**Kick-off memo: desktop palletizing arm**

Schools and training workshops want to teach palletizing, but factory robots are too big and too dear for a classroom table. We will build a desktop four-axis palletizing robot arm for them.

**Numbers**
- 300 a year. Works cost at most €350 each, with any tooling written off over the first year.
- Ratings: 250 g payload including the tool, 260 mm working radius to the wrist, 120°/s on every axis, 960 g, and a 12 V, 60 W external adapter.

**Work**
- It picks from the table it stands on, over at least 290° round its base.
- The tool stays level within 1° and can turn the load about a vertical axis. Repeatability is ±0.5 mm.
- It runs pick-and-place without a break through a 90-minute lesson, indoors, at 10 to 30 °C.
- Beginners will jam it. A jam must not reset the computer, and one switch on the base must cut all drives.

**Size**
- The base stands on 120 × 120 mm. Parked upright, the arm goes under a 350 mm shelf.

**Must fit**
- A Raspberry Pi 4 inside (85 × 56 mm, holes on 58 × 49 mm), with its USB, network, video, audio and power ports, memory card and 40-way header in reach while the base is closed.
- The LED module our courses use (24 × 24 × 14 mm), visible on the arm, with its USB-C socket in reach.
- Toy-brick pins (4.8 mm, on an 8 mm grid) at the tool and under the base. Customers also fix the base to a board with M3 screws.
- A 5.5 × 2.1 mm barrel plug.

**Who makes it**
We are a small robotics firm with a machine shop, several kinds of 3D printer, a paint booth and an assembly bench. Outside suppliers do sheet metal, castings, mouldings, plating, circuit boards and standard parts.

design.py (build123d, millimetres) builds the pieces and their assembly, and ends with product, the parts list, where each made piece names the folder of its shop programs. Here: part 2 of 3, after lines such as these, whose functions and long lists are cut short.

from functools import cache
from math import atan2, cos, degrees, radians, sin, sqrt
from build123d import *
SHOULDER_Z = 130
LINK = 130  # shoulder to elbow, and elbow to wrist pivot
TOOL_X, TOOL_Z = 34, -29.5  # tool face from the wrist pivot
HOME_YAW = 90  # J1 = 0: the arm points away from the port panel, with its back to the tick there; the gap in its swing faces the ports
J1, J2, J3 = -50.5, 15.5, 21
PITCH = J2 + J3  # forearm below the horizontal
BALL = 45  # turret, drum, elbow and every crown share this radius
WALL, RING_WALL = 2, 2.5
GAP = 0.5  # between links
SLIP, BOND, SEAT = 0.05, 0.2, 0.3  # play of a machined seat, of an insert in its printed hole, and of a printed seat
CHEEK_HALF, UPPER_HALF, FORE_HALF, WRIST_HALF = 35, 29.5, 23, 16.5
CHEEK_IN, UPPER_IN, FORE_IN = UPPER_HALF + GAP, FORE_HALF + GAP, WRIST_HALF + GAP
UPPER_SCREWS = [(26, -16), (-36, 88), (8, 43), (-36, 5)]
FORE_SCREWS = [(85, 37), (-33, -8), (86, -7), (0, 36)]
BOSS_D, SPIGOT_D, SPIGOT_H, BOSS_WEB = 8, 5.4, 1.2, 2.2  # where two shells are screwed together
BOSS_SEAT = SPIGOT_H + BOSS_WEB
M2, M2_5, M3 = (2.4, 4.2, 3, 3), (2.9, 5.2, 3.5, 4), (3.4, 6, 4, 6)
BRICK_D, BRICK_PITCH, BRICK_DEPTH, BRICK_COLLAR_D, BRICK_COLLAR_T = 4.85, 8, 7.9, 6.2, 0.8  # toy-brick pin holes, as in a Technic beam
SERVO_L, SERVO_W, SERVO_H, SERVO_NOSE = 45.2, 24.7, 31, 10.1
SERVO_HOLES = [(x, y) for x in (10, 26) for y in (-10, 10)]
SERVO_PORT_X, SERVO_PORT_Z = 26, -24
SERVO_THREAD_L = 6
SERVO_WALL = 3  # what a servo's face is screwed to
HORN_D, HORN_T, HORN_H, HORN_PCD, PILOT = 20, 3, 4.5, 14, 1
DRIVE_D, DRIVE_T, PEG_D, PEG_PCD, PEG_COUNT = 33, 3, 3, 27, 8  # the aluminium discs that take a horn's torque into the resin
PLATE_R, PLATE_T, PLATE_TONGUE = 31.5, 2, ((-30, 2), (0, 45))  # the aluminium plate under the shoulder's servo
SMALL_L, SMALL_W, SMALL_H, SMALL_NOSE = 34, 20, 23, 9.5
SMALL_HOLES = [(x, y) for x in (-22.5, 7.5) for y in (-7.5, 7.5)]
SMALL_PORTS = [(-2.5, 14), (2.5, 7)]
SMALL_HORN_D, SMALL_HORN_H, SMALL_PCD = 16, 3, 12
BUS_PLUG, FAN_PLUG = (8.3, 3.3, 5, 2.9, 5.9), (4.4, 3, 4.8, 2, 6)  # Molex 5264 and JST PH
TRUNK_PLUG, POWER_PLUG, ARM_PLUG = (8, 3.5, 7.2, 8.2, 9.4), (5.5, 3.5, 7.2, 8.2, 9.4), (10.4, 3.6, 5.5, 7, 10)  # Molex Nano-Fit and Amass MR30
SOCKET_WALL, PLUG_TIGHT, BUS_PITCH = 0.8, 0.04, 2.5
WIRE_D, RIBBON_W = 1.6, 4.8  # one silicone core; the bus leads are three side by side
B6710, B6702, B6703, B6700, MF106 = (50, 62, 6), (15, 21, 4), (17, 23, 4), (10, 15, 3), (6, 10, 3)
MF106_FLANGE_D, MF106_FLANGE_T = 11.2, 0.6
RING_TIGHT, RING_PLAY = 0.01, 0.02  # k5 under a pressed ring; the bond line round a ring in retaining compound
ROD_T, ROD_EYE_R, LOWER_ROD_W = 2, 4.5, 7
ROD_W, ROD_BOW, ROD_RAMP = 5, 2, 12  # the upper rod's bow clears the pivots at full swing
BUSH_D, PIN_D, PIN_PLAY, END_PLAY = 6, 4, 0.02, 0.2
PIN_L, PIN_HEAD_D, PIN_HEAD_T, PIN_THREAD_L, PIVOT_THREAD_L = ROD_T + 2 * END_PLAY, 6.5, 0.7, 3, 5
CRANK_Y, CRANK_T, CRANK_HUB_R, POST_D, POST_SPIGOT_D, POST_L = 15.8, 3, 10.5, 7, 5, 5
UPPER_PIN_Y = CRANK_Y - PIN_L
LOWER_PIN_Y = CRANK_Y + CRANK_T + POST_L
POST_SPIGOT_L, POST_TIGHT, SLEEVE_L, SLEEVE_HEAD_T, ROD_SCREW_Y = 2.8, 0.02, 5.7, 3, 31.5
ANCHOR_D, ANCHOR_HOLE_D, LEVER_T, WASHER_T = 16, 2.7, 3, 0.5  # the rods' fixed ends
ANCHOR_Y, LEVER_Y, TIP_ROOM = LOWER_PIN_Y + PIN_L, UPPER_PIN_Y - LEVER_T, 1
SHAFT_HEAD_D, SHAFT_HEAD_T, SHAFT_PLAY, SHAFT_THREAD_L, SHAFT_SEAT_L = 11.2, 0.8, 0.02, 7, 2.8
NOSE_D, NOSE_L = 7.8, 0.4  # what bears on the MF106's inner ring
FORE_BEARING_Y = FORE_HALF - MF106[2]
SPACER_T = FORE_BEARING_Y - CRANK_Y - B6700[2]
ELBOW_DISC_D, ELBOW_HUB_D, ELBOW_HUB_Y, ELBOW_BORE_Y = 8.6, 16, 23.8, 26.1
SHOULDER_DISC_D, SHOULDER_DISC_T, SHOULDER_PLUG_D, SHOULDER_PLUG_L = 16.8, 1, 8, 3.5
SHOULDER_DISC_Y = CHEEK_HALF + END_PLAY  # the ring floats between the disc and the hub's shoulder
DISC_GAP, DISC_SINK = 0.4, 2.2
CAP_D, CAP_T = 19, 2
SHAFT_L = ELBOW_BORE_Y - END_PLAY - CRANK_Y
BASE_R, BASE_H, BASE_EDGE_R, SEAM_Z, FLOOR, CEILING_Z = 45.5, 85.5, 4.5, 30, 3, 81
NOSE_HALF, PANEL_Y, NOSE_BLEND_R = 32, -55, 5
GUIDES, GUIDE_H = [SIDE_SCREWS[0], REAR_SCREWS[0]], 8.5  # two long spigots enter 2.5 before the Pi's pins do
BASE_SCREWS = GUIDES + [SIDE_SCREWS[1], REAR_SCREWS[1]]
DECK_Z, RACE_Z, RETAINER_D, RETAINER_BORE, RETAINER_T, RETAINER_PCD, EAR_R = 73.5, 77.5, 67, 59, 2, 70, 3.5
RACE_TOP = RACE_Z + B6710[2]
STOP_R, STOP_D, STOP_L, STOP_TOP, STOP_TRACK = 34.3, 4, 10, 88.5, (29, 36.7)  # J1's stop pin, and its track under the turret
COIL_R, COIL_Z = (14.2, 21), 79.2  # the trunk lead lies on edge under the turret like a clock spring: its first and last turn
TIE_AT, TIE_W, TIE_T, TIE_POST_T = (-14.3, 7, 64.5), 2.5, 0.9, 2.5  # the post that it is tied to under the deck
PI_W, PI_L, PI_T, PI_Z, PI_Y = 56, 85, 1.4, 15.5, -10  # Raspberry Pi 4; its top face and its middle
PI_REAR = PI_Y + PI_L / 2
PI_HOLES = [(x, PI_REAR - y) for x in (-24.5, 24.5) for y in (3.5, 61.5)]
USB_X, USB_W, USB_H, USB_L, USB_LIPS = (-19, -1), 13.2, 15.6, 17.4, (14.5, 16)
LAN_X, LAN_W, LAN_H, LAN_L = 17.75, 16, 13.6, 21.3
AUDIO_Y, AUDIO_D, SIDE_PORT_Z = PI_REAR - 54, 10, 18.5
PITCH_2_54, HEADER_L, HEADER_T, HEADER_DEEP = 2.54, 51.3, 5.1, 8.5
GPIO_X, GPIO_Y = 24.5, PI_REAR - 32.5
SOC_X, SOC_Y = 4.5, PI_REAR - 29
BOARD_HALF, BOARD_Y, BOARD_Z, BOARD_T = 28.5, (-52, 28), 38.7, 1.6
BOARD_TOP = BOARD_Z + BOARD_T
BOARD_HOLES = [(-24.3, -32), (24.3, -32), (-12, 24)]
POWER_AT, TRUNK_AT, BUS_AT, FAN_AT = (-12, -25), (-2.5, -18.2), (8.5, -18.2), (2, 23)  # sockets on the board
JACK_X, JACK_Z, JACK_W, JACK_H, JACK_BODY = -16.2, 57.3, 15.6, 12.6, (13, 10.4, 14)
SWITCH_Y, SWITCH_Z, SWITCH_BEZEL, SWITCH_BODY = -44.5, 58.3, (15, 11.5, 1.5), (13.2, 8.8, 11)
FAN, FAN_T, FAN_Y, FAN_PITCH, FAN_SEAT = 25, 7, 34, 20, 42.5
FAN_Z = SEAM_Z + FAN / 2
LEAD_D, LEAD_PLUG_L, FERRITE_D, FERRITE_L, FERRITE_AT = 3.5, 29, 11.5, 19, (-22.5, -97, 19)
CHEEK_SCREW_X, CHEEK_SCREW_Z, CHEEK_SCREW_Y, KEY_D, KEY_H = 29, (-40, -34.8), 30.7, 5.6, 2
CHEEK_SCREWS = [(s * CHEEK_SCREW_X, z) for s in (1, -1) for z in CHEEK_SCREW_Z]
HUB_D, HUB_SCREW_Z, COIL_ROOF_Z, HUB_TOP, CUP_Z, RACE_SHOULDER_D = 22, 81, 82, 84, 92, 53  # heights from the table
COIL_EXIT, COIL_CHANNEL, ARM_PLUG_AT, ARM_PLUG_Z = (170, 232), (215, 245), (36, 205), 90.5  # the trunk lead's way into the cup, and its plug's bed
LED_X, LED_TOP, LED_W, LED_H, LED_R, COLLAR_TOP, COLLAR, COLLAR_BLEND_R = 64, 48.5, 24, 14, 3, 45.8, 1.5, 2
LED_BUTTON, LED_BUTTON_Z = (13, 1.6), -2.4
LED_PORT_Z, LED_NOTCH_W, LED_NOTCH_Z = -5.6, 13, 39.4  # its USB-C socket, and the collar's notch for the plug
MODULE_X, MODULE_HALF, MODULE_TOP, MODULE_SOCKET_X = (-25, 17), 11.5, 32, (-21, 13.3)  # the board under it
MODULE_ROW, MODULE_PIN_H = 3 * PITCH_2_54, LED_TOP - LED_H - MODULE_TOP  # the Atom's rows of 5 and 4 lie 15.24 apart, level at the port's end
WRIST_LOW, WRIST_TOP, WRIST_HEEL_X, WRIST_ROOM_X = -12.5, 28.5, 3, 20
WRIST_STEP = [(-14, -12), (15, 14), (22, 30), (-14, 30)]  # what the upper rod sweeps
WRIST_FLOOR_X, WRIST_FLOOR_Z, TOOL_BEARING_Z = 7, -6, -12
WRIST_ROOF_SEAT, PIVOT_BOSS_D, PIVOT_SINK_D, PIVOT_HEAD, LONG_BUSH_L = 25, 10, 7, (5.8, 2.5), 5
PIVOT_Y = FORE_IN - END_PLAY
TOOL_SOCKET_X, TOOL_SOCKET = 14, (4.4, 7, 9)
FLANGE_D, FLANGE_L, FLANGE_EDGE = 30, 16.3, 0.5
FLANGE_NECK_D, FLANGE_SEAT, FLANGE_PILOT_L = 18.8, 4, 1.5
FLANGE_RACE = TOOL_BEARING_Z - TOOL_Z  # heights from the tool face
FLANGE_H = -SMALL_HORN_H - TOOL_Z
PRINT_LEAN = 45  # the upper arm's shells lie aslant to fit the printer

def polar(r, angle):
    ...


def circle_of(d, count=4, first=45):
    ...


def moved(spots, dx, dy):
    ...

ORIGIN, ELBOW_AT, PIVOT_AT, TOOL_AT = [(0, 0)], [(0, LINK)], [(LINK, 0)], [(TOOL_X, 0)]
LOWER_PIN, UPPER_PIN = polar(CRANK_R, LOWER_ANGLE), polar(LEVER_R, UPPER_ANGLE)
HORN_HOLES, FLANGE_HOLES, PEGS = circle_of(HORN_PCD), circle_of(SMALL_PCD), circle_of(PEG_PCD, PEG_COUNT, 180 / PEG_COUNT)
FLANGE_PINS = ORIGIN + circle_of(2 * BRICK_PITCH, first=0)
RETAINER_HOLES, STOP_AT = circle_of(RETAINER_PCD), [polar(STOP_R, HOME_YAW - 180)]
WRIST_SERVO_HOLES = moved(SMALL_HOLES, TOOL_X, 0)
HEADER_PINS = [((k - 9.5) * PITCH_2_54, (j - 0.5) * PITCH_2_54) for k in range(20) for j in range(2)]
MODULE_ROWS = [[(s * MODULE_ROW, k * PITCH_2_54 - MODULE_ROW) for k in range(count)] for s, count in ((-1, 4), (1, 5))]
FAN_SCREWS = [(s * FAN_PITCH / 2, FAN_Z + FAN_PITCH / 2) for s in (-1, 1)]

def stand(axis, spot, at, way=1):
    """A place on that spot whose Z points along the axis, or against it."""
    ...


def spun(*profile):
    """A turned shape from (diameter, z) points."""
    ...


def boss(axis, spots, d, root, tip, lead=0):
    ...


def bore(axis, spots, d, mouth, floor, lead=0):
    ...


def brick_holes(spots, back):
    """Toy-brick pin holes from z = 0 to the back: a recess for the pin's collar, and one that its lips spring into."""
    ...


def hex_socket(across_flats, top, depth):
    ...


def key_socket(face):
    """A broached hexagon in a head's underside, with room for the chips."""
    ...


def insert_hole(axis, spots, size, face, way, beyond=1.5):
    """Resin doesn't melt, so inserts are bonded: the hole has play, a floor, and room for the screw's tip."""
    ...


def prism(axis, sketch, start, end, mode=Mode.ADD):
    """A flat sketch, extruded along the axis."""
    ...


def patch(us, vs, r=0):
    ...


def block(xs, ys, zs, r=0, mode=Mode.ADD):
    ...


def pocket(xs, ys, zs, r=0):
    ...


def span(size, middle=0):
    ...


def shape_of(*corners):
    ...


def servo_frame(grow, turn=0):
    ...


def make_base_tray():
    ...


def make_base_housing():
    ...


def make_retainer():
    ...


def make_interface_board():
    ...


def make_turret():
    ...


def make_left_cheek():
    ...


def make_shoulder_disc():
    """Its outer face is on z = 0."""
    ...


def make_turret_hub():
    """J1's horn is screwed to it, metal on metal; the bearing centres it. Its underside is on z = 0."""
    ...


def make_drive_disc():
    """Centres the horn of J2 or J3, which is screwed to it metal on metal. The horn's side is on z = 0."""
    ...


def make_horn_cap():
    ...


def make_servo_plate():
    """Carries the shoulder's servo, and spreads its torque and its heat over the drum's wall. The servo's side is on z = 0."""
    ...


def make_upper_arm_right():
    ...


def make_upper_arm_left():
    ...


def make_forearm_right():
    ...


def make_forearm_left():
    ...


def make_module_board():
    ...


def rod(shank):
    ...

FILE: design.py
def make_lower_rod():
    return rod(patch((0, LINK), span(LOWER_ROD_W)))


def make_upper_rod():
    low, high, root = ROD_BOW - ROD_W / 2, ROD_BOW + ROD_W / 2, ROD_EYE_R - 1
    return rod(shape_of((0, -root), (ROD_RAMP, low), (LINK - ROD_RAMP, low), (LINK, -root), (LINK, root), (LINK - ROD_RAMP, high), (ROD_RAMP, high), (0, root)))


def crank_outline():
    with BuildSketch() as outline:
        Polygon((0, 0), UPPER_PIN, LOWER_PIN, align=None)
        offset(amount=ROD_EYE_R + 0.5)
        Circle(CRANK_HUB_R)
        fillet([v for v in outline.vertices() if abs(Vector(v).length - CRANK_HUB_R) < 1e-3 and v.Y > 0.1], 6)
    return outline.sketch


def make_crank():
    with BuildPart() as crank:
        prism("z", crank_outline(), 0, CRANK_T)
        bore("z", ORIGIN, B6700[1] + RING_PLAY, 0, CRANK_T)
        bore("z", [LOWER_PIN], POST_SPIGOT_D, 0, CRANK_T)
        bore("z", [UPPER_PIN], 3, 0, CRANK_T)  # M3
    return crank.part


def make_crank_post():
    with BuildPart() as post:
        boss("z", ORIGIN, POST_D, 0, POST_L, lead=0.3)
        boss("z", ORIGIN, POST_SPIGOT_D + POST_TIGHT, 0, -POST_SPIGOT_L, lead=0.3)  # pressed in, and drawn onto its shoulder by a screw
        bore("z", ORIGIN, 3, POST_L, -CRANK_T)  # M3
    return post.part


def make_rod_sleeve():
    with BuildPart() as sleeve:
        boss("z", ORIGIN, PIN_HEAD_D, 0, -SLEEVE_HEAD_T)
        boss("z", ORIGIN, PIN_D - PIN_PLAY, 0, SLEEVE_L, lead=0.2)
        bore("z", ORIGIN, 2.5, SLEEVE_L, -SLEEVE_HEAD_T)  # M2.5
        key_socket(-SLEEVE_HEAD_T)
    return sleeve.part


def make_rod_anchor():
    """The lower rod's fixed post, and J2's stop. Its tip is on z = 0."""
    flange, top = CHEEK_IN - ANCHOR_Y, ROD_SCREW_Y - ANCHOR_Y
    with BuildPart() as anchor:
        boss("z", ORIGIN, POST_D, flange, 0, lead=0.2)
        boss("z", ORIGIN, ANCHOR_D, flange, top)
        bore("z", ORIGIN, PIN_D, 0, SLEEVE_L - PIN_L, lead=0.3)
        bore("z", ORIGIN, ANCHOR_HOLE_D, 0, top)
    return anchor.part


def lever_outline(grow=0):
    with BuildSketch() as outline:
        SlotCenterPoint((UPPER_PIN[0] / 2, UPPER_PIN[1] / 2), UPPER_PIN, 2 * (ROD_EYE_R + grow))
    return outline.sketch


def make_wrist_lever():
    """Holds the wrist's left pivot and the upper rod's pin as far apart as the crank does."""
    with BuildPart() as lever:
        prism("z", lever_outline(), 0, LEVER_T)
        bore("z", ORIGIN + [UPPER_PIN], 3, 0, LEVER_T)  # M3
    return lever.part


def make_elbow_shaft():
    with BuildPart() as shaft:
        boss("z", ORIGIN, SHAFT_HEAD_D, 0, -SHAFT_HEAD_T)
        boss("z", ORIGIN, B6700[0] - SHAFT_PLAY, 0, SHAFT_SEAT_L, lead=0.3)
        boss("z", ORIGIN, MF106[0] - SHAFT_PLAY, 0, SHAFT_L, lead=0.3)
        bore("z", ORIGIN, 2, SHAFT_L, SHAFT_L - SHAFT_THREAD_L)  # M2
        bore("z", ORIGIN, 1.6, SHAFT_L, -SHAFT_HEAD_T)
        key_socket(-SHAFT_HEAD_T)
    return shaft.part


def make_elbow_spacer():
    with BuildPart() as spacer:
        boss("z", ORIGIN, SHAFT_HEAD_D, 0, SPACER_T - NOSE_L)
        boss("z", ORIGIN, NOSE_D, 0, SPACER_T)
        bore("z", ORIGIN, MF106[0] + 0.1, 0, SPACER_T)
    return spacer.part


def make_elbow_hub():
    """Carries the elbow's shaft in the upper arm; its screw clamps both inner rings through metal only. Its inner face is on z = 0."""
    z = lambda y: y - FORE_HALF
    with BuildPart() as hub:
        boss("z", ORIGIN, NOSE_D, 0, z(ELBOW_HUB_Y))
        boss("z", ORIGIN, ELBOW_HUB_D, z(ELBOW_HUB_Y), z(UPPER_HALF - WALL), lead=0.3)
        boss("z", ORIGIN, ELBOW_DISC_D, z(ELBOW_HUB_Y), z(UPPER_HALF), lead=0.3)
        bore("z", ORIGIN, MF106[0], 0, z(ELBOW_BORE_Y), lead=0.3)
        bore("z", ORIGIN, M2[1], z(UPPER_HALF), z(UPPER_HALF - DISC_SINK))
        bore("z", ORIGIN, M2[0], z(UPPER_HALF), 0)
    return hub.part


# ================================================================ wrist

def wrist_plan(r, half, back):
    with BuildSketch() as plan:
        with Locations(TOOL_AT):
            Circle(r)
        add(patch((back, TOOL_X), span(2 * half)))
    return plan.sketch


def make_wrist_housing():
    back, right = WRIST_LOW - 1, -(SMALL_W + SEAT) / 2
    with BuildSketch() as side:
        Circle(-WRIST_LOW)
        Polygon((0, WRIST_LOW), (2 * TOOL_X, WRIST_LOW), (2 * TOOL_X, WRIST_TOP), (WRIST_HEEL_X, WRIST_TOP), polar(-WRIST_LOW, 160), align=None)
    with BuildPart() as housing:
        prism("z", wrist_plan(WRIST_HALF, WRIST_HALF, back), WRIST_LOW, WRIST_TOP)
        fillet(housing.edges().group_by(Axis.Z)[-1].sort_by(Axis.X)[1:], 1)
        prism("y", side.sketch, -BALL, BALL, Mode.INTERSECT)
        # on the left a step for the upper rod and the fork's boss, and the lever's bed with room for its screws' tips; on the right the pivot's insert
        prism("y", shape_of(*WRIST_STEP), UPPER_PIN_Y, BALL, Mode.SUBTRACT)
        bore("y", ORIGIN, PIVOT_BOSS_D + 2 * GAP, BALL, UPPER_PIN_Y)
        prism("y", lever_outline(BOND), BALL, LEVER_Y, Mode.SUBTRACT)
        bore("y", ORIGIN + [UPPER_PIN], M3[0], LEVER_Y, LEVER_Y - TIP_ROOM)
        boss("y", ORIGIN, PIVOT_BOSS_D, -UPPER_PIN_Y, -PIVOT_Y)
        insert_hole("y", ORIGIN, M3, -PIVOT_Y, 1, beyond=0)
        # the servo's room, open behind; its floor carries the flange's bearing and the tool's socket
        pocket((back, TOOL_X + SMALL_NOSE + 0.2), (right, LEVER_Y), (-SEAT, SMALL_H))
        pocket((back, TOOL_X), (right, SMALL_HORN_D / 2 + SEAT), (WRIST_FLOOR_Z, 0))
        pocket((back, WRIST_FLOOR_X), (right, SMALL_HORN_D / 2 + SEAT), (WRIST_LOW, 0))
        prism("z", wrist_plan(WRIST_HALF - RING_WALL, WRIST_HALF - RING_WALL, WRIST_ROOM_X), WRIST_FLOOR_Z, SMALL_H - 3, Mode.SUBTRACT)
        bore("z", TOOL_AT, B6703[1] + SLIP, WRIST_LOW, TOOL_BEARING_Z + B6703[2], lead=0.3)
        bore("z", TOOL_AT, B6703[1] - 2.4, WRIST_LOW, WRIST_FLOOR_Z)
        pocket(span(TOOL_SOCKET[0] + BOND, TOOL_SOCKET_X), span(TOOL_SOCKET[1] + BOND), (WRIST_LOW, WRIST_FLOOR_Z))
        bore("z", WRIST_SERVO_HOLES, M2[1], WRIST_TOP, WRIST_ROOF_SEAT)
        bore("z", WRIST_SERVO_HOLES, M2[0], WRIST_TOP, SMALL_H)
    return housing.part


def make_flange():
    with BuildPart() as flange:
        boss("z", ORIGIN, FLANGE_D, 0, FLANGE_L)
        chamfer(flange.edges().filter_by(GeomType.CIRCLE), FLANGE_EDGE)
        brick_holes(FLANGE_PINS, FLANGE_L)
        bore("z", FLANGE_HOLES, M2[1], 0, FLANGE_SEAT)
        bore("z", FLANGE_HOLES, M2[0], 0, FLANGE_L)
    return flange.part


def make_flange_hub():
    """A piece of its own, so that the flange's pin holes can be recessed from the back."""
    with BuildPart() as hub:
        boss("z", ORIGIN, BRICK_COLLAR_D - SLIP, FLANGE_L, FLANGE_L - FLANGE_PILOT_L, lead=0.3)
        boss("z", ORIGIN, FLANGE_NECK_D, FLANGE_L, FLANGE_RACE)
        boss("z", ORIGIN, B6703[0] + RING_TIGHT, FLANGE_RACE, FLANGE_H, lead=FLANGE_EDGE)  # pressed into the 6703 bearing
        bore("z", FLANGE_HOLES, M2[0], FLANGE_L, FLANGE_H)
    return hub.part


# ================================================================ bought parts

def make_cap_screw(d, length):
    head, key = {2: (3.8, 1.5), 2.5: (4.5, 2)}[d]
    with BuildPart() as screw:
        boss("z", ORIGIN, head, 0, d, lead=0.1 * d)
        boss("z", ORIGIN, d, 0, -length, lead=0.12 * d)
        hex_socket(key, d, 0.55 * d)
    return screw.part


def make_countersunk_screw(d, length):
    with BuildPart() as screw:
        add(spun((0, 0), (0, -length), (0.8 * d, -length), (d, 0.1 * d - length), (d, -0.62 * d), (2.24 * d, 0)))
        hex_socket(0.65 * d, 0, 0.44 * d)
    return screw.part


def make_button_screw():
    with BuildPart() as screw:
        add(spun((0, -5), (2.3, -5), (3, -4.65), (3, 0), (5.7, 0), (5.7, 0.25), (5.2, 0.65), (4, 1.25), (2.4, 1.65), (0, 1.65)))
        hex_socket(2, 1.65, 1)
    return screw.part


def make_shoulder_screw(length, head_d, head_t, thread_l):
    with BuildPart() as screw:
        boss("z", ORIGIN, PIN_D - PIN_PLAY, 0, length)
        boss("z", ORIGIN, head_d, length, length + head_t, lead=0.2)
        boss("z", ORIGIN, 3, 0, -thread_l, lead=0.3)
        hex_socket(2, length + head_t, 1.8)
    return screw.part


def make_stop_pin():
    with BuildPart() as pin:
        boss("z", ORIGIN, STOP_D, 0, STOP_L)
        chamfer(pin.edges().filter_by(GeomType.CIRCLE), 0.4)
    return pin.part


def tube(inside, outside, start, end):
    with BuildPart() as part:
        boss("z", ORIGIN, outside, start, end)
        bore("z", ORIGIN, inside, start, end)
    return part.part


def make_insert(size):
    return tube(size[2] - 1, size[2], 0, -size[3])


def make_bush(length):
    return tube(PIN_D, BUSH_D + 0.02, 0, length)


def make_inner_ring(size):
    d, outside, width = size
    return tube(d, d + 0.32 * (outside - d), 0, width)


def make_outer_ring(size, flanged=False):
    d, outside, width = size
    with BuildPart() as ring:
        boss("z", ORIGIN, outside, 0, width)
        if flanged:
            boss("z", ORIGIN, MF106_FLANGE_D, 0, MF106_FLANGE_T)
        bore("z", ORIGIN, d + 0.32 * (outside - d) + 0.06, 0, width)
        for face, shield in ((0, 0.3), (width, width - 0.3)):
            bore("z", ORIGIN, d + 0.68 * (outside - d), face, shield)
    return ring.part


def make_plug(kind, tight=PLUG_TIGHT, latch=False):
    """Its origin lies in the socket's mouth; the lead leaves along Z."""
    width, thick, inside, outside, _ = kind
    with BuildPart() as plug:
        block(span(width + tight), span(thick), (-inside, outside))
        block(span(1.2), (0, thick / 2 + 0.5), (-inside, outside))  # the key
        if latch:
            block(span(3), (0, thick / 2 + SOCKET_WALL + 0.2), (1.5, 2.7))
            block(span(3), span(1, thick / 2 + SOCKET_WALL + 0.6), (-3.5, outside - 1))
    return plug.part


def make_socket(kind):
    width, thick, _, _, height = kind
    with BuildPart() as socket:
        block(span(width + 2 * SOCKET_WALL), span(thick + 2 * SOCKET_WALL), (0, height))
        add(Pos(0, 0, height) * make_plug(kind, 0), mode=Mode.SUBTRACT)
    return socket.part


def make_cable_tie():
    """Round its post and the ribbon."""
    xs, ys = span(RIBBON_W), (-WIRE_D - 0.2, TIE_POST_T)
    with BuildPart() as tie:
        block((xs[0] - TIE_T, xs[1] + TIE_T), (ys[0] - TIE_T, ys[1] + TIE_T), (0, TIE_W), TIE_T)
        block((xs[0] - 4, xs[0] - TIE_T / 2), (ys[0], ys[1]), span(4.4, TIE_W / 2), 0.5)
        pocket(xs, ys, (0, TIE_W))
    return tie.part


SERVO_PORTS = [stand("y", (SERVO_PORT_X, SERVO_PORT_Z), s * SERVO_W / 2, s) for s in (-1, 1)]
SMALL_PORT_PLACES = [stand("x", spot, SMALL_NOSE - SMALL_L, -1) for spot in SMALL_PORTS]


def make_servo_case():
    with BuildPart() as case:
        prism("z", servo_frame(0), 0, -SERVO_H)
        chamfer(case.edges().group_by(Axis.Z)[0], 1)
        bore("z", ORIGIN, 5.95, 0, -6)
        bore("z", SERVO_HOLES, 2, 0, -SERVO_THREAD_L)
        add([port * make_plug(BUS_PLUG, 0) for port in SERVO_PORTS], mode=Mode.SUBTRACT)
    return case.part


def make_servo_horn():
    with BuildPart() as horn:
        boss("z", ORIGIN, 5.9, HORN_H - HORN_T, -5.95)
        boss("z", ORIGIN, HORN_D, HORN_H - HORN_T, HORN_H, lead=0.2)
        bore("z", HORN_HOLES, 2, HORN_H, 0)
        bore("z", ORIGIN, 6.2, HORN_H, HORN_H - 2)  # the servo's own centre screw lies in this well
        boss("z", ORIGIN, 5.5, HORN_H - 2, HORN_H - 0.7, lead=0.4)
        hex_socket(2, HORN_H, 1.8)
    return horn.part


def make_wrist_servo_case():
    with BuildPart() as case:
        block((SMALL_NOSE - SMALL_L, SMALL_NOSE), span(SMALL_W), (0, SMALL_H), 3)
        bore("z", ORIGIN, 5.05, 0, 5)
        bore("z", SMALL_HOLES, 2, SMALL_H, SMALL_H - 5)
        add([port * make_plug(BUS_PLUG, 0) for port in SMALL_PORT_PLACES], mode=Mode.SUBTRACT)
    return case.part


def make_wrist_servo_horn():
    with BuildPart() as horn:
        boss("z", ORIGIN, 5, -0.3, 4.95)
        boss("z", ORIGIN, SMALL_HORN_D, -0.3, -SMALL_HORN_H)
        bore("z", FLANGE_HOLES, 2, -SMALL_HORN_H, 0)
    return horn.part


def pin_field(spots, size):
    with BuildSketch() as field:
        with Locations(spots):
            Rectangle(size, size)
    return field.sketch


GPIO_PINS = [(GPIO_X + across_row, GPIO_Y + along) for along, across_row in HEADER_PINS]


def make_computer():
    """Raspberry Pi 4: board, chips, header and memory card."""
    with BuildPart() as pi:
        block(span(PI_W), span(PI_L, PI_Y), (PI_Z - PI_T, PI_Z), 3)
        bore("z", PI_HOLES, 2.7, PI_Z, PI_Z - PI_T)
        block(span(15, SOC_X), span(15, SOC_Y), (PI_Z, PI_Z + 2.4))
        block(span(15, SOC_X), span(10, SOC_Y - 16), (PI_Z, PI_Z + 1))
        block(span(HEADER_T, GPIO_X), span(HEADER_L - 0.5, GPIO_Y), (PI_Z, PI_Z + 2.5))
        prism("z", pin_field(GPIO_PINS, 0.64), PI_Z + 2.5, PI_Z + 8.5)
        block(span(11), (PI_REAR - 12, PI_REAR + 2.5), (PI_Z - PI_T - 1.3, PI_Z - PI_T))
    return pi.part


USB_MOUTHS = (4, 12)


def make_usb_socket():
    with BuildPart() as socket:
        block(span(USB_W), (0, USB_L), (0, USB_H))
        block(span(USB_W - 2), (0, 0.5), (0, USB_LIPS[1]))  # the lips flare out
        for z in USB_MOUTHS:
            block(span(USB_LIPS[0]), (0, 0.5), span(4, z))
            pocket(span(12.5), (0, 9), span(5.1, z))
        pocket(span(11), (9, 12), span(12, sum(USB_MOUTHS) / 2))
    return socket.part


def make_usb_insulator():
    with BuildPart() as insulator:
        block(span(11), (9, 12), span(12, sum(USB_MOUTHS) / 2))
        for z in USB_MOUTHS:
            block(span(11), (0.4, 9), (z + 0.15, z + 2))
    return insulator.part


def make_network_socket():
    with BuildPart() as socket:
        block(span(LAN_W), (0, LAN_L), (0, LAN_H))
        pocket(span(LAN_W - 2.8), (0, LAN_L - 5), (0.8, LAN_H - 1.9))
    return socket.part


def make_network_insulator():
    with BuildPart() as insulator:
        block(span(LAN_W - 2.8), (0.2, LAN_L - 5), (0.8, LAN_H - 1.9))
        for width, low in ((11.9, 4.2), (6.3, 2.6), (4, 1.2)):
            pocket(span(width), (0, 14), (low, 11.2))
    return insulator.part


def make_side_ports():
    """USB-C, two micro HDMI and the audio jack along the Pi's edge."""
    edge = -PI_W / 2
    with BuildPart() as ports:
        block((edge + 5, edge + 6), (AUDIO_Y, PI_REAR - 10), (PI_Z, PI_Z + 0.4))
        for y, width in ((11.2, 9), (26, 6.6), (39.5, 6.6)):
            prism("x", patch(span(width, PI_REAR - y), (PI_Z, PI_Z + 3.2), 1), edge - 1.3, edge + 6)
            prism("x", patch(span(width - 0.7, PI_REAR - y), (PI_Z + 0.35, PI_Z + 2.85), 0.7), edge - 1.3, edge + 4, Mode.SUBTRACT)
        block((edge - 1.5, edge + 12), span(6.5, AUDIO_Y), (PI_Z, PI_Z + 6))
        bore("x", [(AUDIO_Y, SIDE_PORT_Z)], 3.6, edge - 1.5, edge + 10)
    return ports.part


def make_heat_sink():
    with BuildPart() as sink:
        block(span(15), span(15), (0, 10))
        for k in range(5):
            pocket(span(1.8, 2.8 * (k - 2)), span(15), (1.5, 10))
    return sink.part


def make_riser():
    with BuildPart() as riser:
        block(span(HEADER_T, GPIO_X), span(HEADER_L, GPIO_Y), (PI_Z + 2.5, BOARD_Z))
        prism("z", pin_field(GPIO_PINS, 0.7), PI_Z + 2.5, PI_Z + 9, Mode.SUBTRACT)
    return riser.part


def make_header():
    with BuildPart() as header:
        block(span(HEADER_L), (0, HEADER_DEEP), (0, HEADER_T))
        prism("y", pin_field(moved(HEADER_PINS, 0, HEADER_T / 2), 1.1), 0, 5, Mode.SUBTRACT)
        block(span(HEADER_L - 2), (HEADER_DEEP, HEADER_DEEP + 4.4), (0, HEADER_T - 1))
    return header.part


def make_fan():
    with BuildPart() as fan:
        block(span(FAN), span(FAN), (0, FAN_T), 2)
        bore("z", ORIGIN, FAN - 1.6, 0, FAN_T)
        bore("z", circle_of(FAN_PITCH * sqrt(2)), 3, 0, FAN_T)  # M3
        boss("z", ORIGIN, 13, 0, FAN_T - 0.5)
        block(span(2), span(FAN - 1), (0, 0.8))
        block(span(FAN - 1), span(2), (0, 0.8))
        with PolarLocations(8.4, 7), Locations((0, 0, 3.8)):
            Box(5, 6.5, 0.6, rotation=(40, 0, 0))
    return fan.part


def barbs(half, width, behind):
    """Two sprung catches behind a panel whose face is z = 0."""
    for s in (-1, 1):
        prism("y", shape_of((s * half, -behind), (s * (half + 0.6), -behind), (s * half, -behind - 3)), *span(width))


JACK_TABS, SWITCH_TABS, TAB_L = [(-3.2, 0), (3.2, 0)], [(-3, 0), (3, 0)], 3


def make_jack():
    w, h, depth = JACK_BODY
    with BuildPart() as jack:
        block(span(JACK_W), span(JACK_H), (-1, 0))
        block(span(w), span(h), (-1, -1 - depth))
        barbs(w / 2, 4, WALL + 0.15)
        bore("z", ORIGIN, 5.5 - PLUG_TIGHT, 0, -10, lead=0.4)  # DC barrel 5.5 x 2.1; its side contact grips the plug
        boss("z", ORIGIN, 2, -10, -2, lead=0.4)
        for x, y in JACK_TABS:
            block(span(0.5, x), span(2.5, y), (-1 - depth, -1 - depth - TAB_L))
    return jack.part


def make_switch_body():
    w, h, depth = SWITCH_BODY
    with BuildPart() as switch:
        block(span(SWITCH_BEZEL[0]), span(SWITCH_BEZEL[1]), (0, SWITCH_BEZEL[2]))
        chamfer(switch.edges().group_by(Axis.Z)[-1], 1)
        block(span(w), span(h), (0, -depth))
        barbs(w / 2, 4, WALL + 0.15)
        pocket(span(10.4), span(6.6), (-2, 2))
        for x, y in SWITCH_TABS:
            block(span(0.6, x), span(3.7, y), (-depth, -depth - TAB_L))
    return switch.part


def make_switch_rocker():
    with BuildPart() as rocker:
        prism("y", shape_of((-5, -2), (5, -2), (5, 1.8), (0, 2.2), (-4.6, 4), (-5, 1.5)), *span(6.4))
    return rocker.part


def make_lead_plug():
    with BuildPart() as plug:
        add(spun((0, -9), (5.5, -9), (5.5, 0), (9, 0), (9.4, 1), (8.6, 16), (7.6, 16.5), (5.4, LEAD_PLUG_L), (0, LEAD_PLUG_L)))
        bore("z", ORIGIN, 2.1, -9, -1)
        for k in range(4):  # ribs of the strain relief
            add(tube(6.2 - 0.5 * k, 10, 17.5 + 2.8 * k, 18.6 + 2.8 * k), mode=Mode.SUBTRACT)
    return plug.part


def make_ferrite():
    with BuildPart() as ferrite:
        add(spun((LEAD_D, -3), (5, -3), (6.5, 0), (FERRITE_D - 2, 0), (FERRITE_D, 1.2), (FERRITE_D, FERRITE_L - 1.2), (FERRITE_D - 2, FERRITE_L), (6.5, FERRITE_L), (5, FERRITE_L + 3), (LEAD_D, FERRITE_L + 3)))
    return ferrite.part


LED_GRID = [(3.6 * i, 3.6 * j) for i in range(-2, 3) for j in range(-2, 3)]
LED_WINDOW = 19.5


def make_led_module():
    """M5Stack Atom Matrix, its top on z = 0."""
    with BuildPart() as module:
        block(span(LED_W), span(LED_W), (-LED_H, 0), LED_R)
        fillet(module.edges().group_by(Axis.Z)[-1], 0.8)
        pocket(span(LED_WINDOW), span(LED_WINDOW), (-2, 0), 1.2)
        bore("z", ORIGIN, 2, -LED_H, 5 - LED_H)
        for row in MODULE_ROWS:
            prism("z", pin_field(row, 0.7), -LED_H, 5 - LED_H, Mode.SUBTRACT)
        add(make_led_button(), mode=Mode.SUBTRACT)
        prism("y", patch(span(8.4), span(2.6, LED_PORT_Z), 1.2), -LED_W / 2, 6 - LED_W / 2, Mode.SUBTRACT)  # USB-C
    return module.part

def make_led_button():
    with BuildPart() as button:
        prism("y", patch(span(LED_BUTTON[0]), span(LED_BUTTON[1], LED_BUTTON_Z), 0.5), LED_W / 2, LED_W / 2 - 1)
    return button.part


def make_led_window():
    with BuildPart() as window:
        block(span(LED_WINDOW), span(LED_WINDOW), (-1, -0.1), 1.2)
        bore("z", LED_GRID, 1.7, 0, -1)
    return window.part


def make_led_matrix():
    with BuildPart() as matrix:
        block(span(LED_WINDOW), span(LED_WINDOW), (-2, -1), 1.2)
        boss("z", LED_GRID, 1.7, -1, -0.1)
    return matrix.part


def make_pin_strip(row):
    """It stands on z = 0, under that row of the module."""
    (x, first), (_, last) = row[0], row[-1]
    with BuildPart() as strip:
        block(span(PITCH_2_54, x), span(last - first + PITCH_2_54, (first + last) / 2), (0, MODULE_PIN_H))
        prism("z", pin_field(row, 0.64), MODULE_PIN_H, MODULE_PIN_H + 4.5)
    return strip.part


def make_module_spacer():
    return tube(2.2, 4, 0, MODULE_PIN_H)


def make_tool_socket():
    w, length, h = TOOL_SOCKET
    with BuildPart() as socket:
        block(span(w), span(length), (0, h))
        pocket(span(w - 1.6), span(length - 1.4), (0, 4))
        prism("z", pin_field([(0, 1.5 * k) for k in (-1, 0, 1)], 0.5), 4, 1)
    return socket.part


# ================================================================ assembly

if __name__ == "__main__":
    BASE = Location()
    YAWED = Rot(0, 0, HOME_YAW + J1)
    TURRET = YAWED * Pos(0, 0, SHOULDER_Z)
    UPPER = TURRET * Rot(0, J2, 0)
    ELBOW = UPPER * Pos(0, 0, LINK) * Rot(0, -J2, 0)
    FORE = ELBOW * Rot(0, PITCH, 0)
    WRIST = FORE * Pos(LINK, 0, 0) * Rot(0, -PITCH, 0)
    LOWER_ROD = TURRET * Pos(LOWER_PIN[0], 0, LOWER_PIN[1]) * Rot(0, J2 - 90, 0)
    UPPER_ROD = ELBOW * Pos(UPPER_PIN[0], 0, UPPER_PIN[1]) * Rot(0, PITCH, 0)
    LED = FORE * Pos(LED_X, 0, LED_TOP)
    MODULE = FORE * Pos(LED_X, 0, MODULE_TOP) * Rot(180, 0, 0)
    J2_FACE, J3_FACE = SERVO_WALL - UPPER_HALF, SERVO_WALL - FORE_HALF
    SERVOS = [Pos(0, 0, DECK_Z), UPPER * stand("y", (0, 0), J2_FACE, -1) * Rot(0, 0, 90), FORE * stand("y", (0, 0), J3_FACE, -1)]
    HORNS = [YAWED * Pos(0, 0, DECK_Z), TURRET * stand("y", (0, 0), J2_FACE, -1), UPPER * stand("y", (0, LINK), J3_FACE, -1)]
    WRIST_SERVO = WRIST * Pos(TOOL_X, 0, 0)
    JACK, SWITCH = stand("y", (JACK_X, JACK_Z), PANEL_Y, -1), stand("x", (SWITCH_Y, SWITCH_Z), NOSE_HALF)
    MODULE_SOCKETS = [MODULE * Pos(x, 0, BOARD_T) * Rot(0, 0, -90) for x in MODULE_SOCKET_X]
    POWER_SOCKET, TRUNK_SOCKET, BUS_SOCKET, FAN_SOCKET = [Pos(*spot, BOARD_TOP) for spot in (POWER_AT, TRUNK_AT, BUS_AT, FAN_AT)]
    POWER_SOCKET, TRUNK_SOCKET = [socket * Rot(0, 0, 180) for socket in (POWER_SOCKET, TRUNK_SOCKET)]  # latches to the front
    ARM_SOCKET = YAWED * Rot(0, 0, ARM_PLUG_AT[1]) * stand("y", (ARM_PLUG_AT[0], ARM_PLUG_Z + ARM_PLUG[1] / 2 + SOCKET_WALL), sum(ARM_PLUG[3:]) / 2, -1)
    mouth = lambda socket, kind: socket * Pos(0, 0, kind[4])
    BUS_PLUGS = [mouth(BUS_SOCKET, BUS_PLUG), SERVOS[0] * SERVO_PORTS[0], *[servo * port for servo in SERVOS[1:] for port in SERVO_PORTS],
                 *[mouth(socket, BUS_PLUG) for socket in MODULE_SOCKETS], *[WRIST_SERVO * port for port in SMALL_PORT_PLACES]]
    DRIVES = [horn * Pos(0, 0, HORN_H - PILOT) for horn in HORNS]
    BASE_SPIGOTS = [(spot, SEAM_Z - (GUIDE_H if spot in GUIDES else SPIGOT_H)) for spot in BASE_SCREWS]
    DISCS = [UPPER * stand("y", (0, 0), SHOULDER_DISC_Y), UPPER * stand("y", (0, LINK), UPPER_HALF)]
    CRANK_BEARING, ELBOW_BEARING = [UPPER * stand("y", (0, LINK), y) for y in (CRANK_Y, FORE_BEARING_Y)]
    SHOULDER_BEARING, TOOL_BEARING = TURRET * stand("y", (0, 0), CHEEK_IN), WRIST_SERVO * Pos(0, 0, TOOL_Z + FLANGE_RACE)

    m2x6, m2x8, m2x25, m2_5x6, button_m3x5 = make_cap_screw(2, 6), make_cap_screw(2, 8), make_cap_screw(2, 25), make_cap_screw(2.5, 6), make_button_screw()
    sunk_m2x4, sunk_m2x6, sunk_m2x8 = [make_countersunk_screw(2, length) for length in (4, 6, 8)]
    insert_m2, insert_m2_5 = make_insert(M2), make_insert(M2_5)
    rod_screw = make_shoulder_screw(PIN_L, PIN_HEAD_D, PIN_HEAD_T, PIN_THREAD_L)
    servo_case, servo_horn, bus_plug, bus_socket = make_servo_case(), make_servo_horn(), make_plug(BUS_PLUG), make_socket(BUS_PLUG)
    bush, drive_disc, horn_cap, usb_socket, usb_insulator = make_bush(ROD_T), make_drive_disc(), make_horn_cap(), make_usb_socket(), make_usb_insulator()

    assembly = Compound(children=[
        BASE * make_base_tray(),  # Base tray-1
        BASE * make_base_housing(),  # Base housing-1
        Pos(0, 0, RACE_TOP) * make_retainer(),  # Bearing retainer-1
        TURRET * make_turret(),  # Turret-1
        TURRET * make_left_cheek(),  # Left cheek-1
        UPPER * Rot(0, -PRINT_LEAN, 0) * make_upper_arm_right(),  # Upper arm right shell-1
        UPPER * Rot(0, -PRINT_LEAN, 0) * make_upper_arm_left(),  # Upper arm left shell-1
        FORE * make_forearm_right(),  # Forearm right shell-1
        FORE * make_forearm_left(),  # Forearm left shell-1
        WRIST * make_wrist_housing(),  # Wrist housing-1
        WRIST_SERVO * Pos(0, 0, TOOL_Z) * make_flange(),  # Tool flange-1
        WRIST_SERVO * Pos(0, 0, TOOL_Z) * make_flange_hub(),  # Flange hub-1
        DISCS[0] * make_shoulder_disc(),  # Shoulder disc-1
        UPPER * stand("y", (0, LINK), FORE_HALF) * make_elbow_hub(),  # Elbow hub-1
        DRIVES[0] * make_turret_hub(),  # Turret hub-1
        *[place * drive_disc for place in DRIVES[1:]],  # Drive disc
        *[place * Pos(0, 0, DRIVE_T) * horn_cap for place in DRIVES[1:]],  # Horn cap
        UPPER * stand("y", (0, 0), J2_FACE, -1) * make_servo_plate(),  # Servo plate-1
        LOWER_ROD * stand("y", (0, 0), LOWER_PIN_Y + END_PLAY + ROD_T, -1) * make_lower_rod(),  # Lower rod-1
        UPPER_ROD * stand("y", (0, 0), UPPER_PIN_Y + END_PLAY + ROD_T, -1) * make_upper_rod(),  # Upper rod-1
        ELBOW * stand("y", (0, 0), CRANK_Y + CRANK_T, -1) * make_crank(),  # Levelling crank-1
        ELBOW * stand("y", LOWER_PIN, CRANK_Y + CRANK_T) * make_crank_post(),  # Crank post-1
        TURRET * stand("y", LOWER_PIN, LOWER_PIN_Y) * make_rod_sleeve(),  # Rod sleeve-1
        TURRET * stand("y", LOWER_PIN, ANCHOR_Y) * make_rod_anchor(),  # Rod anchor-1
        WRIST * stand("y", (0, 0), UPPER_PIN_Y, -1) * make_wrist_lever(),  # Wrist lever-1
        CRANK_BEARING * make_elbow_shaft(),  # Elbow shaft-1
        CRANK_BEARING * Pos(0, 0, B6700[2]) * make_elbow_spacer(),  # Elbow spacer-1
        Pos(0, 0, BOARD_Z) * make_interface_board(),  # Interface board-1
        MODULE * make_module_board(),  # Module board-1
        *[place * servo_case for place in SERVOS[::2]],  # Servo
        *[place * servo_horn for place in HORNS[::2]],  # Servo horn
        SERVOS[1] * servo_case,  # Shoulder servo-1
        HORNS[1] * servo_horn,  # Shoulder servo horn-1
        WRIST_SERVO * make_wrist_servo_case(),  # Wrist servo-1
        WRIST_SERVO * make_wrist_servo_horn(),  # Wrist servo horn-1
        Pos(0, 0, RACE_Z) * make_outer_ring(B6710),  # Base bearing outer ring-1
        Pos(0, 0, RACE_Z) * make_inner_ring(B6710),  # Base bearing inner ring-1
        SHOULDER_BEARING * make_outer_ring(B6702),  # Shoulder bearing outer ring-1
        SHOULDER_BEARING * make_inner_ring(B6702),  # Shoulder bearing inner ring-1
        ELBOW_BEARING * make_outer_ring(MF106, True),  # Elbow bearing outer ring-1
        ELBOW_BEARING * make_inner_ring(MF106),  # Elbow bearing inner ring-1
        CRANK_BEARING * make_outer_ring(B6700),  # Crank bearing outer ring-1
        CRANK_BEARING * make_inner_ring(B6700),  # Crank bearing inner ring-1
        TOOL_BEARING * make_outer_ring(B6703),  # Flange bearing outer ring-1
        TOOL_BEARING * make_inner_ring(B6703),  # Flange bearing inner ring-1
        *[LOWER_ROD * stand("y", spot, LOWER_PIN_Y + END_PLAY) * bush for spot in ORIGIN + PIVOT_AT],  # Bush
        *[UPPER_ROD * stand("y", spot, UPPER_PIN_Y + END_PLAY) * bush for spot in ORIGIN + PIVOT_AT],  # Bush
        FORE * stand("y", (LINK, 0), -FORE_IN, -1) * bush,  # Bush-5
        FORE * stand("y", (LINK, 0), UPPER_PIN_Y + END_PLAY) * make_bush(LONG_BUSH_L),  # Long bush-1
        ELBOW * stand("y", LOWER_PIN, LOWER_PIN_Y) * rod_screw,  # Rod screw-1
        ELBOW * stand("y", UPPER_PIN, CRANK_Y, -1) * rod_screw,  # Rod screw-2
        WRIST * stand("y", UPPER_PIN, UPPER_PIN_Y) * rod_screw,  # Rod screw-3
        WRIST * stand("y", (0, 0), -PIVOT_Y, -1) * make_shoulder_screw(PIN_L, *PIVOT_HEAD, PIVOT_THREAD_L),  # Wrist pivot screw-1
        WRIST * stand("y", (0, 0), UPPER_PIN_Y) * make_shoulder_screw(LONG_BUSH_L + 2 * END_PLAY, *PIVOT_HEAD, PIN_THREAD_L),  # Lever pivot screw-1
        BASE * make_computer(),  # Computer-1
        *[Pos(x, PANEL_Y, PI_Z) * usb_socket for x in USB_X],  # USB socket
        Pos(USB_X[0], PANEL_Y, PI_Z) * usb_insulator,  # USB 2 insulator-1
        Pos(USB_X[1], PANEL_Y, PI_Z) * usb_insulator,  # USB 3 insulator-1
        Pos(LAN_X, PANEL_Y, PI_Z) * make_network_socket(),  # Network socket-1
        Pos(LAN_X, PANEL_Y, PI_Z) * make_network_insulator(),  # Network insulator-1
        BASE * make_side_ports(),  # Side ports-1
        Pos(SOC_X, SOC_Y, PI_Z + 2.4) * make_heat_sink(),  # Heat sink-1
        stand("y", (0, FAN_Z), FAN_Y) * make_fan(),  # Fan-1
        BASE * make_riser(),  # Riser socket-1
        Pos(0, PANEL_Y, BOARD_TOP) * make_header(),  # Header-1
        JACK * make_jack(),  # Power jack-1
        JACK * make_lead_plug(),  # Supply plug-1
        Pos(FERRITE_AT) * make_ferrite(),  # Ferrite-1
        SWITCH * make_switch_body(),  # Power switch-1
        SWITCH * make_switch_rocker(),  # Switch rocker-1
        POWER_SOCKET * make_socket(POWER_PLUG),  # Power socket-1
        mouth(POWER_SOCKET, POWER_PLUG) * make_plug(POWER_PLUG, latch=True),  # Power plug-1
        TRUNK_SOCKET * make_socket(TRUNK_PLUG),  # Trunk socket-1
        mouth(TRUNK_SOCKET, TRUNK_PLUG) * make_plug(TRUNK_PLUG, latch=True),  # Trunk plug-1
        ARM_SOCKET * make_socket(ARM_PLUG),  # Arm socket-1
        mouth(ARM_SOCKET, ARM_PLUG) * make_plug(ARM_PLUG),  # Arm plug-1
        FAN_SOCKET * make_socket(FAN_PLUG),  # Fan socket-1
        mouth(FAN_SOCKET, FAN_PLUG) * make_plug(FAN_PLUG),  # Fan plug-1
        Pos(TIE_AT) * make_cable_tie(),  # Cable tie-1
        BUS_SOCKET * bus_socket,  # Bus socket-1
        *[place * bus_socket for place in MODULE_SOCKETS],  # Module socket
        *[place * bus_plug for place in BUS_PLUGS],  # Bus plug
        LED * make_led_module(),  # LED module-1
        LED * make_led_window(),  # LED window-1
        LED * make_led_matrix(),  # LED matrix-1
        LED * make_led_button(),  # LED button-1
        FORE * Pos(LED_X, 0, MODULE_TOP) * make_pin_strip(MODULE_ROWS[0]),  # Pin strip-1
        FORE * Pos(LED_X, 0, MODULE_TOP) * make_pin_strip(MODULE_ROWS[1]),  # Long pin strip-1
        FORE * Pos(LED_X, 0, MODULE_TOP) * make_module_spacer(),  # Module spacer-1
        WRIST * Pos(TOOL_SOCKET_X, 0, WRIST_LOW) * make_tool_socket(),  # Tool socket-1
        *[stand("z", spot, PI_Z - PI_T) * insert_m2_5 for spot in PI_HOLES],  # Insert M2.5
        *[stand("z", spot, tip, -1) * insert_m2_5 for spot, tip in BASE_SPIGOTS],  # Insert M2.5
        *[stand("z", spot, BOARD_TOP, -1) * insert_m2_5 for spot in BOARD_HOLES],  # Insert M2.5
        *[UPPER * stand("y", spot, -SPIGOT_H, -1) * insert_m2_5 for spot in UPPER_SCREWS],  # Insert M2.5
        *[FORE * stand("y", spot, -SPIGOT_H, -1) * insert_m2_5 for spot in FORE_SCREWS],  # Insert M2.5
        *[TURRET * stand("y", spot, CHEEK_IN - KEY_H) * insert_m2 for spot in CHEEK_SCREWS],  # Insert M2
        DISCS[0] * Pos(0, 0, -SHOULDER_DISC_T - SHOULDER_PLUG_L) * insert_m2,  # Insert M2-5
        WRIST * stand("y", (0, 0), -PIVOT_Y, -1) * make_insert(M3),  # Insert M3-1
        stand("z", STOP_AT[0], STOP_TOP - STOP_L) * make_stop_pin(),  # Stop pin-1
        ELBOW * stand("y", LOWER_PIN, CRANK_Y, -1) * tube(3.2, 7, 0, WASHER_T),  # Post washer-1
        ELBOW * stand("y", LOWER_PIN, CRANK_Y - WASHER_T, -1) * button_m3x5,  # Post screw-1
        *[stand("y", spot, FAN_SEAT) * button_m3x5 for spot in FAN_SCREWS],  # Fan screw
        *[stand("z", spot, PI_Z) * m2_5x6 for spot in PI_HOLES],  # Computer screw
        *[stand("z", spot, BOARD_Z, -1) * m2_5x6 for spot in BOARD_HOLES],  # Board screw
        *[stand("z", spot, tip - BOSS_WEB, -1) * m2_5x6 for spot, tip in BASE_SPIGOTS],  # Shell screw
        *[UPPER * stand("y", spot, -BOSS_SEAT, -1) * m2_5x6 for spot in UPPER_SCREWS],  # Shell screw
        *[FORE * stand("y", spot, -BOSS_SEAT, -1) * m2_5x6 for spot in FORE_SCREWS],  # Shell screw
        TURRET * stand("y", LOWER_PIN, ROD_SCREW_Y) * m2_5x6,  # Sleeve screw-1
        *[servo * Pos(*spot, SERVO_WALL) * sunk_m2x8 for servo in SERVOS[::2] for spot in SERVO_HOLES],  # Servo screw
        *[SERVOS[1] * Pos(*spot, PLATE_T) * sunk_m2x6 for spot in SERVO_HOLES],  # Plate screw
        *[place * Pos(*spot, DRIVE_T) * sunk_m2x6 for place in DRIVES[1:] for spot in HORN_HOLES],  # Horn screw
        *[stand("z", spot, RACE_Z, -1) * m2x8 for spot in RETAINER_HOLES],  # Retainer screw
        *[YAWED * Pos(*spot, HUB_SCREW_Z) * m2x6 for spot in HORN_HOLES],  # Hub screw
        *[TURRET * stand("y", spot, CHEEK_SCREW_Y) * m2x6 for spot in CHEEK_SCREWS],  # Cheek screw
        *[place * Pos(0, 0, -DISC_SINK) * m2x6 for place in DISCS],  # Disc screw
        *[place * Pos(0, 0, DRIVE_T + CAP_T) * sunk_m2x4 for place in DRIVES[1:]],  # Cap screw
        *[WRIST * Pos(*spot, WRIST_ROOF_SEAT) * m2x6 for spot in WRIST_SERVO_HOLES],  # Wrist screw
        MODULE * Pos(0, 0, BOARD_T) * m2x8,  # Module screw-1
        *[WRIST_SERVO * stand("z", spot, TOOL_Z + FLANGE_SEAT, -1) * m2x25 for spot in FLANGE_HOLES],  # Flange screw
    ])

    def point(frame, x=0, y=0, z=0):
        return [round(v, 3) for v in (frame * Pos(x, y, z)).position]

    def heading(frame, x, y, z):
        return [round(v, 5) for v in ((frame * Pos(x, y, z)).position - frame.position).normalized()]

    def copies(name, first, last=None):
        return [f"{name}-{k}" for k in range(first, (last or first) + 1)]

    def one_each(*names):
        return [f"{name}-1" for name in names]

    def joined(names, to, how):
        return [[name, to, how] for name in names]

    def put(names, way=None, travel=12):
        return {"put": names, "from": way, "travel": travel} if way else {"put": names}

    def tapped(spots, d, start, end, male=False):
        return [{"male": male, "d": d, "pitch": {2: 0.4, 2.5: 0.45, 3: 0.5}[d], "from": [*spot, start], "to": [*spot, end]} for spot in spots]

    def printed(folder, finish):
        return {"folder": folder, "material": "resin", "finish": finish}

    def bought(name, finish, grams, material=None, **more):
        return {"bought": name, "finish": finish, "grams": grams, **({"material": material} if material else {}), **more}

    def route(body, frame, *points):
        """Stations of a lead: place, heading and, where a ribbon is held, the way across it."""
        return [[body, point(frame, *p[:3]), heading(frame, *p[3:6]), p[6:] and heading(frame, *p[6:])] for p in points]

    def out_of(body, plug, kind=BUS_PLUG, pin=0):
        return route(body, plug, (pin, 0, kind[3], 0, 0, 1, 1, 0, 0))

    def into(body, plug, kind=BUS_PLUG, pin=0):
        return route(body, plug, (pin, 0, kind[3], 0, 0, -1, 1, 0, 0))

    def lead(d, finish, *parts):
        return {"d": d, "finish": finish, "through": [station[:3] for part in parts for station in part]}

    def ribbon(*parts):
        """Three cores side by side, which twist evenly between the places where they are held."""
        stations = [station for part in parts for station in part]
        ways, sides, held = [Vector(station[2]) for station in stations], [Vector(stations[0][3])], 0
        for k in range(1, len(stations)):
            sides.append(sides[-1] - (ways[k - 1] + ways[k]) * (sides[-1].dot(ways[k]) / (1 + ways[k - 1].dot(ways[k]))))
            if stations[k][3]:
                side = Vector(stations[k][3])
                twist = (degrees(atan2(sides[k].cross(side).dot(ways[k]), sides[k].dot(side))) + 90) % 180 - 90
                for j in range(held + 1, k + 1):
                    sides[j] = sides[j].rotate(Axis((0, 0, 0), ways[j]), twist * (j - held) / (k - held))
                held = k
        core = lambda shift: [[body, [round(v, 3) for v in Vector(at) + side * shift], way] for (body, at, way, _), side in zip(stations, sides)]
        return [lead(WIRE_D, f"{colour} rubber", core(shift)) for colour, shift in (("white", -WIRE_D), ("red", 0), ("black", WIRE_D))]

    def coil(first, last, count):
        """The 230 mm coil under the turret, from the deck's slot to the turret's: points first to last of count.
        J1 winds it between 1.7 and 2.6 turns; it would lie on the wall at 1.65, and on the hub at 2.67."""
        start, end = 200, HOME_YAW + J1 + COIL_EXIT[0] + 2 * 360
        for k in range(first, last + 1):
            t, angle = k / count, start + (end - start) * k / count
            yield (*polar(COIL_R[0] + (COIL_R[1] - COIL_R[0]) * t**1.2, angle), COIL_Z, *polar(1, angle + 88.5), 0, 0, 0, 1)

    UP, DOWN, LEFT, RIGHT = [0, 0, 1], [0, 0, -1], heading(TURRET, 0, 1, 0), heading(TURRET, 0, -1, 0)
    WHITE, GREY, BLACK, IVORY = "#f4f5f5 paint", "#6b6e70 paint", "black plastic", "#ece7d6 plastic"
    SERVO = "serial bus servo, 12 V coreless DC motor, 1:345, 0.98 N m rated, 2.9 N m stall, 12-bit absolute magnetic encoder"
    STRONG_SERVO = "serial bus servo in an aluminium case (Feetech STS3250 class), 12 V coreless DC motor, 1:345, 1.57 N m rated, 4.9 N m stall, 12-bit absolute magnetic encoder"
    SMALL_SERVO = "compact serial bus servo, 12 V coreless DC motor, 1:288, 0.3 N m rated, 0.9 N m stall, 12-bit absolute magnetic encoder"
    PI, ATOM, ROCKER = "Raspberry Pi 4 Model B computer, 5 V 3 A, with memory card", "M5Stack Atom Matrix 5 x 5 LED module, 5 V 0.75 W", "KCD11 snap-in rocker switch, 6 A"
    computer = ["Computer-1", *copies("USB socket", 1, 2), *one_each("USB 2 insulator", "USB 3 insulator", "Network socket", "Network insulator", "Side ports")]
    led_module = one_each("LED module", "LED window", "LED matrix", "LED button")
    pin_strips = one_each("Pin strip", "Long pin strip")
    rings = lambda name: one_each(f"{name} bearing outer ring", f"{name} bearing inner ring")
    case_threads = tapped(SERVO_HOLES, 2, 0, -SERVO_THREAD_L)
    horn_threads = tapped(HORN_HOLES, 2, HORN_H, HORN_H - HORN_T)
    plug_in = lambda k: put(copies("Bus plug", k), heading(BUS_PLUGS[k - 1], 0, 0, 1), 6)
    power_plug, fan_plug, arm_plug = mouth(POWER_SOCKET, POWER_PLUG), mouth(FAN_SOCKET, FAN_PLUG), mouth(ARM_SOCKET, ARM_PLUG)
    aluminium = lambda folder: {"folder": folder, "material": "aluminium 6061-T6", "finish": "aluminium"}

    product = {
        "name": "myPalletizer 260 Pi, desktop four-axis palletizing robot arm",
        "yearly": 300,
        "pieces": {
            "Base tray": printed("base_tray", GREY),
            "Base housing": printed("base_housing", GREY),  # painted above the switch: hold the arm before switching off
            "Bearing retainer": {"folder": "retainer", "material": "stainless steel 304", "finish": "stainless steel"},
            "Turret": printed("turret", WHITE),
            "Left cheek": printed("left_cheek", WHITE),
            "Upper arm right shell": printed("upper_arm_right", WHITE),
            "Upper arm left shell": printed("upper_arm_left", WHITE),
            "Forearm right shell": printed("forearm_right", WHITE),
            "Forearm left shell": printed("forearm_left", WHITE),
            "Wrist housing": printed("wrist_housing", WHITE),
            "Shoulder disc": printed("shoulder_disc", WHITE),
            "Elbow hub": {"folder": "elbow_hub", "material": "aluminium 6061-T6", "finish": WHITE},
            "Horn cap": printed("horn_cap", WHITE),
            "Tool flange": aluminium("flange"),
            "Flange hub": aluminium("flange_hub"),
            "Turret hub": aluminium("turret_hub"),
            "Drive disc": aluminium("drive_disc"),
            "Servo plate": aluminium("servo_plate"),
            "Lower rod": {"folder": "lower_rod", "material": "stainless steel 304", "finish": "stainless steel"},
            "Upper rod": {"folder": "upper_rod", "material": "stainless steel 304", "finish": "stainless steel"},
            "Rod anchor": aluminium("rod_anchor"),
            "Wrist lever": aluminium("wrist_lever"),
            "Levelling crank": aluminium("crank"),
            "Crank post": {"folder": "crank_post", "material": "stainless steel 303", "finish": "stainless steel"},
            "Rod sleeve": {"folder": "rod_sleeve", "material": "stainless steel 303", "finish": "stainless steel"},
            "Elbow shaft": {"folder": "elbow_shaft", "material": "stainless steel 303", "finish": "stainless steel"},
            "Elbow spacer": {"folder": "elbow_spacer", "material": "stainless steel 303", "finish": "stainless steel"},
            "Interface board": {"folder": "interface_board", "material": "FR4", "finish": "green plastic"},
            "Module board": {"folder": "module_board", "material": "FR4", "finish": "green plastic"},
            "Servo": bought(SERVO, BLACK, 50, "PA6-GF30", threads=case_threads),
            "Servo horn": bought(SERVO, "aluminium", 5, "aluminium 6061-T6", threads=horn_threads),
            "Shoulder servo": bought(STRONG_SERVO, "aluminium", 70, "aluminium 6061-T6", threads=case_threads),
            "Shoulder servo horn": bought(STRONG_SERVO, "aluminium", 5, "aluminium 6061-T6", threads=horn_threads),
            "Wrist servo": bought(SMALL_SERVO, BLACK, 21, "PA6-GF30", threads=tapped(SMALL_HOLES, 2, SMALL_H, SMALL_H - 5)),
            "Wrist servo horn": bought(SMALL_SERVO, "aluminium", 2, "aluminium 6061-T6", threads=tapped(FLANGE_HOLES, 2, -SMALL_HORN_H, -0.3)),
            "Base bearing outer ring": bought("ball bearing 6710-ZZ, 50 x 62 x 6", "steel", 20),
            "Base bearing inner ring": bought("ball bearing 6710-ZZ, 50 x 62 x 6", "steel", 14),
            "Shoulder bearing outer ring": bought("ball bearing 6702-ZZ, 15 x 21 x 4", "steel", 2),
            "Shoulder bearing inner ring": bought("ball bearing 6702-ZZ, 15 x 21 x 4", "steel", 1.4),
            "Elbow bearing outer ring": bought("flanged ball bearing MF106-ZZ, 6 x 10 x 3", "steel", 0.6),
            "Elbow bearing inner ring": bought("flanged ball bearing MF106-ZZ, 6 x 10 x 3", "steel", 0.3),
            "Crank bearing outer ring": bought("ball bearing 6700, greased, 10 x 15 x 3", "steel", 0.9),
            "Crank bearing inner ring": bought("ball bearing 6700, greased, 10 x 15 x 3", "steel", 0.5),
            "Flange bearing outer ring": bought("ball bearing 6703-ZZ, 17 x 23 x 4", "steel", 2.3),
            "Flange bearing inner ring": bought("ball bearing 6703-ZZ, 17 x 23 x 4", "steel", 1.6),
            "Bush": bought("oiled sintered bronze bush 4 x 6 x 2", "bronze", 0.2, "sintered bronze"),
            "Long bush": bought("oiled sintered bronze bush 4 x 6 x 5", "bronze", 0.5, "sintered bronze"),
            # Ground shoulder screws, ordered to length
            "Rod screw": bought("low-head shoulder screw 4 x 2.4, M3, with locking patch", "steel", 0.5, threads=tapped(ORIGIN, 3, 0, -PIN_THREAD_L, True)),
            "Wrist pivot screw": bought("socket shoulder screw 4 x 2.4, M3, with locking patch", "blackened steel", 0.9, threads=tapped(ORIGIN, 3, 0, -PIVOT_THREAD_L, True)),
            "Lever pivot screw": bought("socket shoulder screw 4 x 5.4, M3, with locking patch", "blackened steel", 1.1, threads=tapped(ORIGIN, 3, 0, -PIN_THREAD_L, True)),
            "Computer": bought(PI, "#1f7a3d plastic", 29),
            "USB socket": bought(PI, "steel", 4),
            "USB 2 insulator": bought(PI, BLACK, 1),
            "USB 3 insulator": bought(PI, "#2f8fd0 plastic", 1),
            "Network socket": bought(PI, "steel", 3),
            "Network insulator": bought(PI, BLACK, 2),
            "Side ports": bought(PI, "steel", 2),
            "Heat sink": bought("self-adhesive heat sink 15 x 15 x 10", "aluminium", 3, "aluminium 6063-T6"),
            "Fan": bought("fan 25 x 25 x 7, 5 V 0.5 W", BLACK, 4, threads=tapped(circle_of(FAN_PITCH * sqrt(2)), 3, 0, FAN_T)),
